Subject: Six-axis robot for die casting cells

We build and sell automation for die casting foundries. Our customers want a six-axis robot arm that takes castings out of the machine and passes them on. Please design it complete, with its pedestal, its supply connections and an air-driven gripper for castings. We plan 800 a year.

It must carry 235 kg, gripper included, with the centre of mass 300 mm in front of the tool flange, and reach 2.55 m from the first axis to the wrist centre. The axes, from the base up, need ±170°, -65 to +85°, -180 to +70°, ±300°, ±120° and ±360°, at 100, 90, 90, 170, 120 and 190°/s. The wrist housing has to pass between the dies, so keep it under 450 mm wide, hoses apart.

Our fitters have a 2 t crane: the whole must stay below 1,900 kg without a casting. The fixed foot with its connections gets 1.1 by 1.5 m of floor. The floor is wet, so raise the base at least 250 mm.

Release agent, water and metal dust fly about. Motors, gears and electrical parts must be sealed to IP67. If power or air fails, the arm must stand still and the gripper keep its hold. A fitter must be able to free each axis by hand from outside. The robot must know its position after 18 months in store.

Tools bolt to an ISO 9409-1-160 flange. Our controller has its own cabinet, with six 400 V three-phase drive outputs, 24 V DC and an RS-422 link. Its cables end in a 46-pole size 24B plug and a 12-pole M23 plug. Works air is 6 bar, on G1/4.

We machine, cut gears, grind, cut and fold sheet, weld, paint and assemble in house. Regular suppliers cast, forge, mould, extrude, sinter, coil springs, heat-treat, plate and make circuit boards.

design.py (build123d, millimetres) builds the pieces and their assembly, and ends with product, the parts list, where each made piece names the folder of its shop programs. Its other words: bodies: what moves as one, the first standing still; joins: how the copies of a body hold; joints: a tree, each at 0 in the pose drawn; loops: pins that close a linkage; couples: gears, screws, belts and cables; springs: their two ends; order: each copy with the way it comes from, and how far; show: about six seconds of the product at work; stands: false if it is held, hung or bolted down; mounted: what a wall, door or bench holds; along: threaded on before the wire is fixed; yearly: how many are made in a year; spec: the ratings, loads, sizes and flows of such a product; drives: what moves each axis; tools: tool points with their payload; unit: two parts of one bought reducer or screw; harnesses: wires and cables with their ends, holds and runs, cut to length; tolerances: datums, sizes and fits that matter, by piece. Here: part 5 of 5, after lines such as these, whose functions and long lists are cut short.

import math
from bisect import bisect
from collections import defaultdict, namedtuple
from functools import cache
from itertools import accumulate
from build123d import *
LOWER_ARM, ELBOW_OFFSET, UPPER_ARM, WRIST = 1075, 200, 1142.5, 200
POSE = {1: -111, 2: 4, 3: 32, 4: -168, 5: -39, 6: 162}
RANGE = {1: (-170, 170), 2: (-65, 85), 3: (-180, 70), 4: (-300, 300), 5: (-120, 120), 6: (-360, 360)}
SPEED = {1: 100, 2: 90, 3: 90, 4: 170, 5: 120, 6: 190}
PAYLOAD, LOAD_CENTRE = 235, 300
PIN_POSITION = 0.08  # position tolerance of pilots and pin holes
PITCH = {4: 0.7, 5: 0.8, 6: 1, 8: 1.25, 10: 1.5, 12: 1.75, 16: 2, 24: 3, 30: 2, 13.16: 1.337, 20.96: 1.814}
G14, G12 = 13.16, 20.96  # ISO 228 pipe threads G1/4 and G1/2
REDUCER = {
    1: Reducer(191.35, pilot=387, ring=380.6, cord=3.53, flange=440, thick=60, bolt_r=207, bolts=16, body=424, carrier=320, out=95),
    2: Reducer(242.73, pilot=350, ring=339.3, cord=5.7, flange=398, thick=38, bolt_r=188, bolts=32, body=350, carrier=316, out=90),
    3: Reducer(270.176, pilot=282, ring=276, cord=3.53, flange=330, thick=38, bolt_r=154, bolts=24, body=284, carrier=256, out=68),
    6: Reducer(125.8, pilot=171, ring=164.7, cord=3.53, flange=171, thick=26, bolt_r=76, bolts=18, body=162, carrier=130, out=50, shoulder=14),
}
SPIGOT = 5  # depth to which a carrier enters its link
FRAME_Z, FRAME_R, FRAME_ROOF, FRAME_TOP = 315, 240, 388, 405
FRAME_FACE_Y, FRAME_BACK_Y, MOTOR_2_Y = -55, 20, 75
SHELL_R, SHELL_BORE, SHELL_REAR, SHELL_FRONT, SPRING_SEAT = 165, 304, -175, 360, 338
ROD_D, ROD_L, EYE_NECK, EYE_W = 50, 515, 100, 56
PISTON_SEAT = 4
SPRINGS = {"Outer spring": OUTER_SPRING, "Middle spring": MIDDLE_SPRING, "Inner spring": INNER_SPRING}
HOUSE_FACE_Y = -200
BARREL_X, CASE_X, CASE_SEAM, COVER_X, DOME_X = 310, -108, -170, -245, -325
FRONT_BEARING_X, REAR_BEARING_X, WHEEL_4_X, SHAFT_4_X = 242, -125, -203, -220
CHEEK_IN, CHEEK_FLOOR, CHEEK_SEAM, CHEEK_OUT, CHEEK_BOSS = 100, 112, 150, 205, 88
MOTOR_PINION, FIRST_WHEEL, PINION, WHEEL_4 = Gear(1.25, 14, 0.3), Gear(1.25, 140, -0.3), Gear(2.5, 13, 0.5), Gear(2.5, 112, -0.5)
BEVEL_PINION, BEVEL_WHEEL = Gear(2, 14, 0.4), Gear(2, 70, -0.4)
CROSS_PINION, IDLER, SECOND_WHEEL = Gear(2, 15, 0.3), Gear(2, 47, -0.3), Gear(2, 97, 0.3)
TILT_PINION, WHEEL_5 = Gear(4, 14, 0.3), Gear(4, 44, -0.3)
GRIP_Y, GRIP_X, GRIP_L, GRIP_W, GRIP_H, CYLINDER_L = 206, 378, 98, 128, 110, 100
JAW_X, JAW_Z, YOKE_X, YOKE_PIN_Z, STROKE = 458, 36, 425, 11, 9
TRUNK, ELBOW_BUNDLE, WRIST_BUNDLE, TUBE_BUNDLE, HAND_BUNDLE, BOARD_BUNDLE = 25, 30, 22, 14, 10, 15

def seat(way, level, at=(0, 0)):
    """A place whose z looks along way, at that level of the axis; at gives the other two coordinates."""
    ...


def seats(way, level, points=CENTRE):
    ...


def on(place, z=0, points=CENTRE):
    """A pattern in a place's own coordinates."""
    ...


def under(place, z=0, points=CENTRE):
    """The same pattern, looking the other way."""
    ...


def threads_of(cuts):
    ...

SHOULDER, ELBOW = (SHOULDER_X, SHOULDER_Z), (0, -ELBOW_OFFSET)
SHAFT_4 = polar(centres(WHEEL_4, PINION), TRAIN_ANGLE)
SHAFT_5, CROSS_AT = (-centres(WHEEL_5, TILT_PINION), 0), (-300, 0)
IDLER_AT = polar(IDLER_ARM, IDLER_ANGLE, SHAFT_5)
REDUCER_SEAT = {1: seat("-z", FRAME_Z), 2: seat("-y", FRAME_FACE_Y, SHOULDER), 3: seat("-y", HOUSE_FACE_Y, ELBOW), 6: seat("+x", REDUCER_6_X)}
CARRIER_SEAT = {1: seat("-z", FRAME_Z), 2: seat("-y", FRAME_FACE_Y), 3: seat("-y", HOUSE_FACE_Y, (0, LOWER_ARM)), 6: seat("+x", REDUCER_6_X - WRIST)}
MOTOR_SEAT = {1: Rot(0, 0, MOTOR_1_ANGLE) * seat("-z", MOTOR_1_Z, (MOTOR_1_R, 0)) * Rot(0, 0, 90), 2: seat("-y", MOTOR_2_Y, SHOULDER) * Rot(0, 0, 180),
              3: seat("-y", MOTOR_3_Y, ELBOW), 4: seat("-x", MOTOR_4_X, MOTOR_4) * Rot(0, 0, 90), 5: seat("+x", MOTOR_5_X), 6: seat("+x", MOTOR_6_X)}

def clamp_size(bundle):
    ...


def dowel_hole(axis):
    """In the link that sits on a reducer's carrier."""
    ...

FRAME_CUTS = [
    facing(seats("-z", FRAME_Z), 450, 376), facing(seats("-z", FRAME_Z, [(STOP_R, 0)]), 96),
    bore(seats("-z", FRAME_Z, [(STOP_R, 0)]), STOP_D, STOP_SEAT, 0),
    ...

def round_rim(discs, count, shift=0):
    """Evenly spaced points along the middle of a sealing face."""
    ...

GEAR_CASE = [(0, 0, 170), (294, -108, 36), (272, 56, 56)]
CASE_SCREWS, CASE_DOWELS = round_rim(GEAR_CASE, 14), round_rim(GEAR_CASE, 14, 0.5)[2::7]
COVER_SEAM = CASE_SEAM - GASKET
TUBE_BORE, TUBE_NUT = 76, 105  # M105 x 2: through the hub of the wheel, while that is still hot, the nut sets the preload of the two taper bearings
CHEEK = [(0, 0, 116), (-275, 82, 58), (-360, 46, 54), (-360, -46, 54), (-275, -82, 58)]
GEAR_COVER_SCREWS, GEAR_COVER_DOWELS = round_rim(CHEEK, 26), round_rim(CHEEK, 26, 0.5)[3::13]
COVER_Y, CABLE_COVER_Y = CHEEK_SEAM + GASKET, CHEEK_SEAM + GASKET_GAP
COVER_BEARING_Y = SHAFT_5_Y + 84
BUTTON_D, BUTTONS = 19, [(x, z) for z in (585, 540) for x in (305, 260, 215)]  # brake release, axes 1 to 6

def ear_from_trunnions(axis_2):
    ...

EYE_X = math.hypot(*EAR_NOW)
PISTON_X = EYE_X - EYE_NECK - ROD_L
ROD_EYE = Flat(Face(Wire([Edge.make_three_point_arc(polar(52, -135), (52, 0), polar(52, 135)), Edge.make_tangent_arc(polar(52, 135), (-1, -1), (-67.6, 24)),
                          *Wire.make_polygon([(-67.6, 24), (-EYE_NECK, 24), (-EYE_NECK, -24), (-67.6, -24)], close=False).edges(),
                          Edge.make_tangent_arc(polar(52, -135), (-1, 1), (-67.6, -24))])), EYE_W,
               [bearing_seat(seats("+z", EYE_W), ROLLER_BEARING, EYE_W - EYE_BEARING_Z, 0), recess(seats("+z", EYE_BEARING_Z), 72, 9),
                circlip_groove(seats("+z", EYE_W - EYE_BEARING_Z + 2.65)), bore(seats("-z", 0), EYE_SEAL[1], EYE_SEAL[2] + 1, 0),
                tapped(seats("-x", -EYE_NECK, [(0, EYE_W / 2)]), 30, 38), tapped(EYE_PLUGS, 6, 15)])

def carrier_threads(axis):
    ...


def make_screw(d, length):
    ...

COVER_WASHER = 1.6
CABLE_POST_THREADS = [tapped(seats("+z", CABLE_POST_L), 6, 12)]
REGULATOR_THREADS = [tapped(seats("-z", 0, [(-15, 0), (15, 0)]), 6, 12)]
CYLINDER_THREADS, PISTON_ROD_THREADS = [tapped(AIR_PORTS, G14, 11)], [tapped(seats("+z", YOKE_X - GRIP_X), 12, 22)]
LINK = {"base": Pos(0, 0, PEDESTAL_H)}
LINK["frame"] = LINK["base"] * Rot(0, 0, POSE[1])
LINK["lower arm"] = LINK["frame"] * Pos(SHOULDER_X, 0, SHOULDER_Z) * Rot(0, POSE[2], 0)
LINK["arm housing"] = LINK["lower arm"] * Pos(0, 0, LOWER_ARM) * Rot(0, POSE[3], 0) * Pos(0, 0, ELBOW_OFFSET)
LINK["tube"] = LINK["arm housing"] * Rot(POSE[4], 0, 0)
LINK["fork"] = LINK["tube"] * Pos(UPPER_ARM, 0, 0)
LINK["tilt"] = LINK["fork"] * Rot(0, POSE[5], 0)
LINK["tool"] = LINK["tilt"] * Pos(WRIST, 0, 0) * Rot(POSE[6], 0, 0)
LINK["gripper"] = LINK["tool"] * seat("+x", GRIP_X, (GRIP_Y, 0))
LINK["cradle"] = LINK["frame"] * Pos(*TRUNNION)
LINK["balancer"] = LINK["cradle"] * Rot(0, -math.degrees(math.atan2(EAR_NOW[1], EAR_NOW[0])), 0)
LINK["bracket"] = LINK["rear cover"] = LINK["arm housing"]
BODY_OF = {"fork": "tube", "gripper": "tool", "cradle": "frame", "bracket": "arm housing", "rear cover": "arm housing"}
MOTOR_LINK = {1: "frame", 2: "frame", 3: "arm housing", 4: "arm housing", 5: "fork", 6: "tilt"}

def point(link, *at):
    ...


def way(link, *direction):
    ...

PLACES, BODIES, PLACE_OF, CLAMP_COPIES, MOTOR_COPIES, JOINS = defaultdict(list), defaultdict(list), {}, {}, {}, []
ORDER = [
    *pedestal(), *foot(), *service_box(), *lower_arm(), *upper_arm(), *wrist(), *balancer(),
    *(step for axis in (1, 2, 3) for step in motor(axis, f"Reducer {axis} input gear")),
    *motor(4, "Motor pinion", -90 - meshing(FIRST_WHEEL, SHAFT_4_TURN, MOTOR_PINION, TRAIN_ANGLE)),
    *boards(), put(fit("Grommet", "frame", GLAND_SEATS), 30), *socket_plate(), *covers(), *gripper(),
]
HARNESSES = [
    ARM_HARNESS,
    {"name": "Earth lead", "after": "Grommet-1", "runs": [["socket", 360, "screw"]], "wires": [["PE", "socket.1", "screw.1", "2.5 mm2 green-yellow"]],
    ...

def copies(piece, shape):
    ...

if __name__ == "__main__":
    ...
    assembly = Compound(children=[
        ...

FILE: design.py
        *copies("Screw M10x40", make_screw(10, 40)),  # Screw M10x40
        *copies("Screw M12x25", make_screw(12, 25)),  # Screw M12x25
        *copies("Screw M12x30", make_screw(12, 30)),  # Screw M12x30
        *copies("Screw M12x35", make_screw(12, 35)),  # Screw M12x35
        *copies("Screw M12x50", make_screw(12, 50)),  # Screw M12x50
        *copies("Screw M12x60", make_screw(12, 60)),  # Screw M12x60
        *copies("Screw M12x80", make_screw(12, 80)),  # Screw M12x80
        *copies("Screw M16x50", make_screw(16, 50)),  # Screw M16x50
        *copies("Screw M16x60", make_screw(16, 60)),  # Screw M16x60
        *copies("Screw M16x70", make_screw(16, 70)),  # Screw M16x70
        *copies("Screw M16x90", make_screw(16, 90)),  # Screw M16x90
    ])


# ---------------------------------------------------------------- Product

IRON, STEEL, ORANGE, BLACK = "ductile iron", "mild steel S235", "#d4501c paint", "#1b1c1b paint"
PAINTED_OVER = ("M8x25", "M8x30", "M8x40", "M12x35", "M12x50", "M12x60", "M12x80", "M16x50")  # by the top coat on the built arm
RUBBER = {"material": "rubber NBR", "finish": "black rubber"}
GRIP_CYLINDER = "compact air cylinder, bore 100, stroke set to 9, 6 bar, with a pilot-operated check valve in each port"


def made(material, finish, *names):
    return {name: {"folder": name.lower().replace(" ", "_"), "material": material, "finish": finish} for name in names}


def bought(name, grams, material="steel", finish="steel", **more):
    return {"bought": name, "grams": round(grams, 1), "material": material, "finish": finish, **more}


def thread(male, d, start, end, pitch=None, axis=(0, 0, 1)):
    return [{"male": male, "d": d, "pitch": pitch or PITCH[d], "from": tuple(Vector(axis) * start), "to": tuple(Vector(axis) * end)}]


def servo(name, rating, grams):
    parts = {"shell": (0.2, ORANGE), "stator": (0.42, "copper"), "rotor": (0.2, "steel"), "brake": (0.12, "blackened steel"),
             "resolver": (0.01, "brass"), "cover": (0.05, ORANGE), "end cover": (0.05, ORANGE)}
    return {f"{name} {part}": bought(f"AC servo motor 400 V {rating} with resolver, PTC and 24 V brake, IP67", share * grams, finish=finish)
            for part, (share, finish) in parts.items() if f"{name} {part}" in PLACES}


def cycloidal(axis, name, grams):
    size = REDUCER[axis]
    parts = {"case": (0.4, ORANGE), "carrier": (0.57, "steel"), "input gear": (0.01 if axis == 1 else 0.03, "steel"), "centre gear": (0.1, "steel")}
    return {f"Reducer {axis} seal": {"bought": f"ORING {size.ring}x{size.cord}"},
            **{f"Reducer {axis} {part}": bought(f"{name}, ratio {size.ratio}, with main bearings", share * grams, finish=finish)
               for part, (share, finish) in parts.items() if f"Reducer {axis} {part}" in PLACES}}


def races(piece, name, grams):
    return {f"{piece} inner ring": bought(name, 0.6 * grams), f"{piece} outer ring": bought(name, 0.4 * grams)}


def separable(piece, name, inner_grams, outer_grams):
    return {f"{piece} {part}": bought(f"{part} of {name}", grams) for part, grams in (("inner ring", inner_grams), ("outer ring", outer_grams))}


PIECES = {
    **made(IRON, ORANGE, "Base", "Frame", "Lower arm", "Arm housing", "Tube shaft", "Wrist fork", "Tilt housing", "Balancer shell", "Cradle"),
    **made("aluminium A356", ORANGE, "Rear cover", "Gear cover", "Cable cover"),
    **made("case-hardening steel 16MnCr5", "steel", "Pinion shaft", "Idler", "Cross shaft", "Motor pinion", "First wheel", "Tube wheel", "Tilt wheel",
           "Tilt pinion", "Second wheel"),
    **made("alloy steel 42CrMo4", "steel", "Stop pin", "Turning disk", "Rod eye", "Trunnion", "Eye pin", "Cable pivot", "Yoke"),
    **made("alloy steel 42CrMo4", "chrome", "Pull rod"),
    **made("steel C45", "steel", "Bearing lid", "Piston", "Eye spacer", "Centring ring", "Spring seat", "Eccentric bush"),
    **made("cast iron", "steel", "Guide sleeve"),
    **made(STEEL, ORANGE, "Box hood", "Box wall", "Box floor", "Box frame", "Socket plate", "Pocket cover", "End cover", "Cable bracket"),
    **made("aluminium 6061-T6", ORANGE, "End cap"),
    **made(STEEL, BLACK, "Pedestal plate", "Pedestal leg", "Pedestal sole", "Tool plate", "Back plate", "Gusset"),
    **made(STEEL, "zinc steel", "Cable pipe", "Guard block", "Guard rod"),
    **made("steel C45", "zinc steel", "Elbow washer", "Trunnion washer"),
    **made("steel C45", "blackened steel", "Gripper body", "Jaw lever", "Jaw bar"),
    **made(STEEL, "blackened steel", "Front finger", "Rear finger"),
    **made("stainless steel 304", "steel", "Motor shim"),
    **made("aluminium 1050-H14", "aluminium", "Case gasket", "Gear gasket"),
    **made("aluminium 5052-H32", "aluminium", "Side plate"),
    **made("stainless steel 304", ORANGE, "Tube cover", "Zero plate", "Sync plate"),
    **made("rubber NBR", "black rubber", "Pocket gasket", "Panel gasket", "Cable gasket", "Tube gasket", "End gasket", "Damper", "Wrist damper"),
    **made("spring steel", "blackened steel", "Outer spring", "Middle spring", "Inner spring"),
    **made("FR4", "green", "Measurement board", "Brake board"),
    **servo("Big motor", "4.5 kW 22 Nm", 25000),
    **servo("Shoulder motor", "5.7 kW 28 Nm", 29000),
    **servo("Arm motor", "3 kW 16.5 Nm", 13000),
    **servo("Hand motor", "1.7 kW 6.5 Nm", 9000),
    **cycloidal(1, "hollow cycloidal reducer class 320", 88000),
    **cycloidal(2, "cycloidal reducer class 550", 72000),
    **cycloidal(3, "cycloidal reducer class 410", 42000),
    **cycloidal(6, "cycloidal reducer class 70", 9500),
    **separable("Gear bearing", "cylindrical roller bearing NJ 204", 28, 82),
    **separable("Cross bearing", "taper roller bearing 30204", 78, 47),
    **races("Front bearing", "taper roller bearing 32932", 4200),
    **races("Rear bearing", "taper roller bearing 32924", 1800),
    **races("Pivot bearing", "angular contact ball bearing 71920 AC", 800),
    **races("Roller bearing", "spherical roller bearing 22208", 530),
    "Bevel pinion": bought("bevel pinion, module 2, 14 teeth, hardened and lapped with its wheel", 110),
    "Bevel wheel": bought("bevel wheel, module 2, 70 teeth, hardened and lapped with its pinion", 2100),
    "Pipe seal": bought("shaft seal DIN 3760 120x150x12", 110, **RUBBER),
    "Front seal": bought("shaft seal DIN 3760 190x220x15", 220, **RUBBER),
    "Pivot seal": bought("shaft seal DIN 3760 100x120x8", 50, **RUBBER),
    "Eye seal": bought("shaft seal DIN 3760 50x80x8", 40, **RUBBER),
    "Trunnion seal": bought("shaft seal DIN 3760 60x72x7", 18, **RUBBER),
    "Drain seal": {"bought": "ORING 23x3.6"},
    "Grease plug": {"bought": "ISO4026 M6x8"},
    "Grease nipple": bought("grease nipple DIN 71412 A M6", 3, finish="zinc steel", threads=thread(True, 6, 0, -5.5)),
    "Rod bush": bought("wrapped bush ISO 3547 50x55x40, PTFE-lined bronze", 125, "bronze", "bronze"),
    "Cup shim": bought("shim ring DIN 988 37x47x0.5", 2.5),
    "Cable post": bought("hexagon spacer M6x30", 18, finish="zinc steel", threads=thread(True, 6, 0, -8) + threads_of(CABLE_POST_THREADS)),
    "Cable clip": bought("rubber-lined P-clip DIN 3016-1 10x12", 9, finish="zinc steel"),
    "Cable transit": bought("split cable transit for a 44 mm hole, potted round its cores, IP67", 45, **RUBBER),
    "Release button": bought("push button 19 mm, momentary, 24 V 2 A, IP67, with guard collar", 28, "stainless steel", threads=thread(True, BUTTON_D, 0, -14, 1)),
    "Button nut": bought("panel nut M19x1", 3, "brass", "nickel", threads=thread(False, BUTTON_D, 0, 3, 1)),
    **{f"Cover screw M8x{length}": bought(f"socket screw M8x{length}, class 8.8, with captive washer", 8 + 0.4 * length, finish=ORANGE,
                                          threads=thread(True, 8, COVER_WASHER + 28 - length, COVER_WASHER - length)) for length in (30, 50)},
    "Motor seal": {"bought": "ORING 89.5x3"},
    "Pipe foot seal": {"bought": "ORING 120.5x3"},
    "Lid seal": {"bought": "ORING 140.5x3"},
    "Earth screw": {"bought": "ISO4762 M6x12"},
    "Anchor bolt": {"bought": "ISO4017 M24x90"},
    "Button screw M6x20": {"bought": "ISO7380 M6x20"},
    "Anchor washer": bought("hardened washer 25x44x4", 32),
    "Dowel 8x20": {"bought": "ISO2338 8x20"},
    "Dowel 10x70": bought("hardened dowel pin ISO 8734 10x70", 43),
    "Dowel 12x120": {"bought": "ISO2338 12x120"},
    "Dowel 12x20": {"bought": "ISO2338 12x20"},
    "Dowel 16x40": {"bought": "ISO2338 16x40"},
    **{f"Diamond pin {size}": bought(f"diamond locating pin {size}, hardened and ground, shank s6", grams) for size, grams in (("8x20", 6), ("12x20", 14), ("16x40", 51))},
    "Gear key": bought("parallel key DIN 6885 A 8x7x22", 9),
    "Wheel key": bought("parallel key DIN 6885 A 12x8x22", 15),
    "Tube key": bought("low parallel key DIN 6885-3 A 28x10x63", 125),
    "Circlip": bought("circlip DIN 472 80x2.5", 22, "spring steel", "blackened steel", flexible=True),
    "Lock nut": bought("self-locking shaft nut M105x2", 850, threads=thread(False, TUBE_NUT, 0, 18, 2)),
    "Eye bolt": bought("eye bolt DIN 580 M16", 280, finish="zinc steel", threads=thread(True, 16, 0, -27)),
    "Oil plug": bought("magnetic oil plug DIN 908 G1/2", 42, finish=ORANGE, threads=thread(True, G12, 0, -12)),
    "Small oil plug": bought("magnetic oil plug DIN 908 G1/4", 18, finish=ORANGE, threads=thread(True, G14, 0, -12)),
    "Trunnion cap": bought("sealing cap 80x8", 45, **RUBBER),
    "Pin cap": bought("sealing cap 26x6", 5, **RUBBER),
    **{f"Cable clamp {bundle}": bought(f"split cable clamp DIN 3015-1, bore {bundle}", clamp_size(bundle).pitch, "PA6", "black plastic")
       for bundle in (TRUNK, ELBOW_BUNDLE, WRIST_BUNDLE, TUBE_BUNDLE, HAND_BUNDLE)},
    "Power socket": bought("heavy-duty bulkhead socket size 24B, 46 poles, 500 V 16 A, with flange seal", 320, "aluminium", "grey paint"),
    "Signal socket": bought("M23 flange socket, 12 poles, with flange seal", 60, "brass", "nickel"),
    "Air bulkhead": bought("push-in bulkhead union G1/4", 30, "brass", "nickel", threads=thread(True, G14, 0, -16)),
    "Bulkhead nut": bought("lock nut G1/4", 7, "brass", "nickel", threads=thread(False, G14, 0, 5)),
    "Damper sleeve": bought("compression limiter for M8, 12 long", 2.4),
    "Pad sleeve": bought("compression limiter for M6, 10 long", 1.6),
    "Pivot shim": bought("shim ring DIN 988 100x120x1", 27),
    "Bonded seal": bought("bonded seal washer 8.7x13x1", 0.5),
    "Wheel cap": bought("sealing cap 95x10", 70, **RUBBER),
    "Access cap": bought("sealing cap 12x6", 1.5, **RUBBER),
    "Rod wiper": bought("rod wiper seal 50x80x8", 40, **RUBBER),
    "Tube grommet": bought("edge grommet for a 76 mm bore", 22, **RUBBER),
    "Grommet": bought("split multi-hole sealing grommet for seven cables, IP67, for a 32 mm hole", 22, **RUBBER),
    "Battery": bought("lithium backup battery pack 7.2 V 3.6 Ah with protection, in its holder", 190, "ABS", "blue plastic"),
    "Air regulator": bought("filter regulator G1/4, 10 bar, with gauge and elbows", 620, "aluminium", "#b9b6a8 paint", threads=threads_of(REGULATOR_THREADS)),
    "Valve box": bought("5/2 double-solenoid valve, bistable, 24 V 2 W, in a sealed box", 1400, "aluminium", ORANGE),
    "Conduit elbow": bought("twin-port bulkhead elbow G1/2 for braided conduit", 420, "stainless steel", "nickel", threads=thread(True, G12, 0, -12)),
    "Conduit ring": bought("rubber-covered conduit ring, bore 24, on an M10 stud", 130, finish="black rubber", threads=thread(True, 10, 0, -25)),
    "Air elbow": bought("swivel elbow fitting G1/4", 40, "brass", "nickel", threads=thread(True, G14, 0, -9)),
    "Cylinder": bought(GRIP_CYLINDER, 2100, "aluminium", "aluminium", threads=threads_of(CYLINDER_THREADS)),
    "Cylinder rod": bought(GRIP_CYLINDER, 650, threads=threads_of(PISTON_ROD_THREADS)),
    **{name: {"bought": name.replace("Screw", "ISO4762"), "finish": ORANGE if name.split()[1] in PAINTED_OVER else "blackened steel"}
       for name in PLACES if name.startswith("Screw")},
}
for axis in REDUCER:
    PIECES[f"Reducer {axis} carrier"]["threads"] = threads_of(carrier_threads(axis))
for piece, planned in {"Frame": threads_of(FRAME_CUTS), "Stop pin": thread(True, 16, 4, 22), "Rod eye": threads_of(ROD_EYE.cuts),
                       "Pull rod": thread(True, 30, ROD_L + 5, ROD_L + 34), "Tube shaft": thread(True, TUBE_NUT, -213, WHEEL_4_X, 2, (1, 0, 0))}.items():
    PIECES[piece]["threads"] = planned


def hinge(name, on_body, moves, link, place, axis=None):
    """A joint about the z of a place on a link; the robot's axes have their range."""
    frame = Plane(LINK[link] * place)
    limits = {"range": [end - POSE[axis] for end in RANGE[axis]]} if axis else {}
    return {"name": name, "type": "hinge", "on": on_body, "moves": moves, "at": tuple(frame.origin), "axis": tuple(frame.z_dir), **limits}


def geared(follows, drive, driven, driver, between, sense=-1):
    return {"follows": follows, "drive": drive, "ratio": sense * driver.teeth / driven.teeth, "between": between}


def pinned(face, *holes):
    """A joint's face is datum A; its pilot or round dowel and its diamond pin are B and C."""
    points = [[round(v, 2) + 0.0 for v in place.position] for place in (face, *(on(hole, -3)[0] for hole in holes))]
    return {"datums": points, "features": [{"at": at, "size": "H7", "position": PIN_POSITION} for at in points[1:]]}


def carrier_register(axis):
    """The floor, pilot and pin hole of a link on a reducer's carrier."""
    out = REDUCER[axis].out
    return [*under(CARRIER_SEAT[axis], out, [(REDUCER[axis].carrier / 2 - 4, 0)]), *under(CARRIER_SEAT[axis], out - SPIGOT), *dowel_hole(axis).places]


def cover_register(way, level, discs, screw_points, dowels):
    return seats(way, level, [round_rim(discs, len(screw_points), 0.5)[0], *dowels])


TOLERANCES = {
    "Base": pinned(*carrier_register(1)),
    "Arm housing": pinned(*cover_register("-x", CASE_SEAM, GEAR_CASE, CASE_SCREWS, CASE_DOWELS)),
    "Rear cover": pinned(*cover_register("+x", COVER_SEAM, GEAR_CASE, CASE_SCREWS, CASE_DOWELS)),
    "Wrist fork": pinned(*cover_register("-y", -CHEEK_SEAM, CHEEK, GEAR_COVER_SCREWS, GEAR_COVER_DOWELS)),
    "Gear cover": pinned(*cover_register("+y", -COVER_Y, CHEEK, GEAR_COVER_SCREWS, GEAR_COVER_DOWELS)),
}

# N m at the joint, rated and peak: the lesser of what the motor gives and the gearing bears. Motors: 22, 28, 16.5 and 6.5 rated; ratios of axes 4 and 5: 86.2 and 101.6.
# Stretched out with the full load, gripper included, axis 2 carries 6,400 more than the balancer takes, and axis 3 carries 5,600. Their motors hold 6,800 and 5,900 without a break.
# A reducer's rating is the mean torque over the work cycle at which it reaches its life; it bears two and a half times that in starting and stopping.
TORQUE = {1: (3100, 7750), 2: (5400, 13500), 3: (4000, 10000), 4: (1350, 2900), 5: (1400, 2300), 6: (690, 1340)}

product = {
    "name": "Six-axis foundry robot, 235 kg, 2.55 m, with casting gripper",
    "yearly": 800,
    "pieces": PIECES,
    "bodies": dict(BODIES),
    "joins": JOINS,

    # The controller keeps the ranges. Beyond them lie the stop pin of axis 1 and the dampers of axes 2, 3 and 5.
    "joints": [
        hinge("axis 1", "base", "frame", "base", seat("+z", FRAME_Z), 1),
        hinge("axis 2", "frame", "lower arm", "frame", seat("+y", FRAME_FACE_Y, SHOULDER), 2),
        hinge("axis 3", "lower arm", "arm housing", "arm housing", seat("+y", HOUSE_FACE_Y, ELBOW), 3),
        hinge("axis 4", "arm housing", "tube", "arm housing", seat("+x", FRONT_BEARING_X), 4),
        hinge("axis 5", "tube", "tilt", "fork", seat("+y", 0), 5),
        hinge("axis 6", "tilt", "tool", "tilt", seat("+x", WRIST), 6),
        *(hinge(f"rotor {k}", BODY_OF.get(link, link), f"rotor {k}", link, MOTOR_SEAT[k]) for k, link in MOTOR_LINK.items()),
        hinge("centre gear", "frame", "centre gear", "frame", REDUCER_SEAT[1]),
        hinge("shaft 4", "arm housing", "shaft 4", "arm housing", seat("+x", SHAFT_4_X, SHAFT_4)),
        *(hinge(name, "tube", name, "fork", seat("+y", -COVER_BEARING_Y, at)) for name, at in (("shaft 5", SHAFT_5), ("idler", IDLER_AT), ("cross shaft", CROSS_AT))),
        hinge("balancer swing", "frame", "balancer", "cradle", seat("+y", 0)),
        {**hinge("balancer stroke", "balancer", "rod", "balancer", seat("+x", SPRING_SEAT)), "type": "slide",
         "range": [math.hypot(*ear_from_trunnions(angle)) - EYE_X for angle in (0, RANGE[2][1])]},
        {**hinge("grip", "tool", "yoke", "gripper", Pos()), "type": "slide", "range": [0, STROKE]},
        hinge("front jaw", "tool", "front jaw", "tool", seat("-y", GRIP_Y, (JAW_X, JAW_Z))),
        hinge("rear jaw", "tool", "rear jaw", "tool", seat("+y", GRIP_Y, (JAW_X, -JAW_Z))),
    ],
    "loops": [
        {"between": ["rod", "lower arm"], "at": point("balancer", EYE_X, 0, 0), "axis": way("balancer", 0, 1, 0)},
        *({"between": [jaw, "yoke"], "type": "slot", "at": point("tool", JAW_X, GRIP_Y, side * YOKE_PIN_Z), "axis": way("tool", 0, 1, 0), "along": way("tool", 0, 0, 1)}
          for side, jaw in ((1, "front jaw"), (-1, "rear jaw"))),
    ],
    "couples": [
        {"follows": "centre gear", "drive": "axis 1", "ratio": REDUCER[1].ratio / 7, "between": ["Reducer 1 centre gear-1", "Reducer 1 carrier-1"], "unit": True},
        {"follows": "rotor 1", "drive": "centre gear", "ratio": -7, "between": ["Reducer 1 input gear-1", "Reducer 1 centre gear-1"], "unit": True},
        *({"follows": f"rotor {k}", "drive": f"axis {k}", "ratio": sense * REDUCER[k].ratio, "between": [f"Reducer {k} input gear-1", f"Reducer {k} carrier-1"], "unit": True}
          for k, sense in ((2, -1), (3, 1), (6, 1))),
        geared("shaft 4", "axis 4", PINION, WHEEL_4, ["Pinion shaft-1", "Tube wheel-1"]),
        geared("rotor 4", "shaft 4", MOTOR_PINION, FIRST_WHEEL, ["Motor pinion-1", "First wheel-1"], sense=1),
        geared("shaft 5", "axis 5", TILT_PINION, WHEEL_5, ["Tilt pinion-1", "Tilt wheel-1"]),
        geared("idler", "shaft 5", IDLER, SECOND_WHEEL, ["Idler-1", "Second wheel-1"]),
        geared("cross shaft", "idler", CROSS_PINION, IDLER, ["Cross shaft-1", "Idler-1"]),
        geared("rotor 5", "cross shaft", BEVEL_PINION, BEVEL_WHEEL, ["Bevel pinion-1", "Bevel wheel-1"], sense=1),
    ],
    "springs": [{"copy": name + "-1", "from": ["balancer", point("balancer", SPRING_SEAT - spring.step, 0, 0)],
                 "to": ["rod", point("balancer", PISTON_X + PISTON_SEAT + spring.step, 0, 0)]}
                for name, spring in SPRINGS.items()],
    "drives": [
        *({"joint": f"axis {k}", "by": [MOTOR_COPIES[k]["stator"], MOTOR_COPIES[k]["rotor"]], "rated": rated, "peak": peak, "speed": SPEED[k], "brake": True}
          for k, (rated, peak) in TORQUE.items()),
        {"joint": "grip", "by": ["Cylinder-1", "Cylinder rod-1"], "rated": 4000, "peak": 4400, "speed": 50},
    ],
    # The gripper is part of the rated load; here the whole load acts at its rated centre, beside the gripper
    "tools": [{"on": "Turning disk-1", "at": point("tool", LOAD_CENTRE, 0, 0), "payload_kg": PAYLOAD}],
    "harnesses": HARNESSES,
    "tolerances": TOLERANCES,
    "order": ORDER,
    "show": [
        {"move": {"grip": STROKE}, "seconds": 0.5},
        {"move": {"axis 1": 100, "axis 2": -20, "axis 3": -25, "axis 4": -12, "axis 5": 30, "axis 6": 18}, "seconds": 1.5},
        {"move": {"axis 2": 30, "axis 3": -45, "axis 5": 60}, "seconds": 1},
        {"move": {"grip": 0}, "seconds": 0.4},
        {"move": {"axis 2": -20, "axis 3": -35, "axis 4": 50, "axis 5": 10, "axis 6": -70}, "seconds": 1.2},
        {"move": {f"axis {k}": 0 for k in POSE}, "seconds": 1.6},
    ],
    "stands": False,
    "mounted": [f"Pedestal sole-{k}" for k in (1, 2, 3, 4)],
    "spec": {"grams": 1610000, "mates": [["Turning disk-1", "PCD 160"]],
             "loads": [{"on": "Turning disk-1", "newtons": round(9.81 * PAYLOAD), "way": (0, 0, -1), "at": point("tool", LOAD_CENTRE, 0, 0)}]},
}
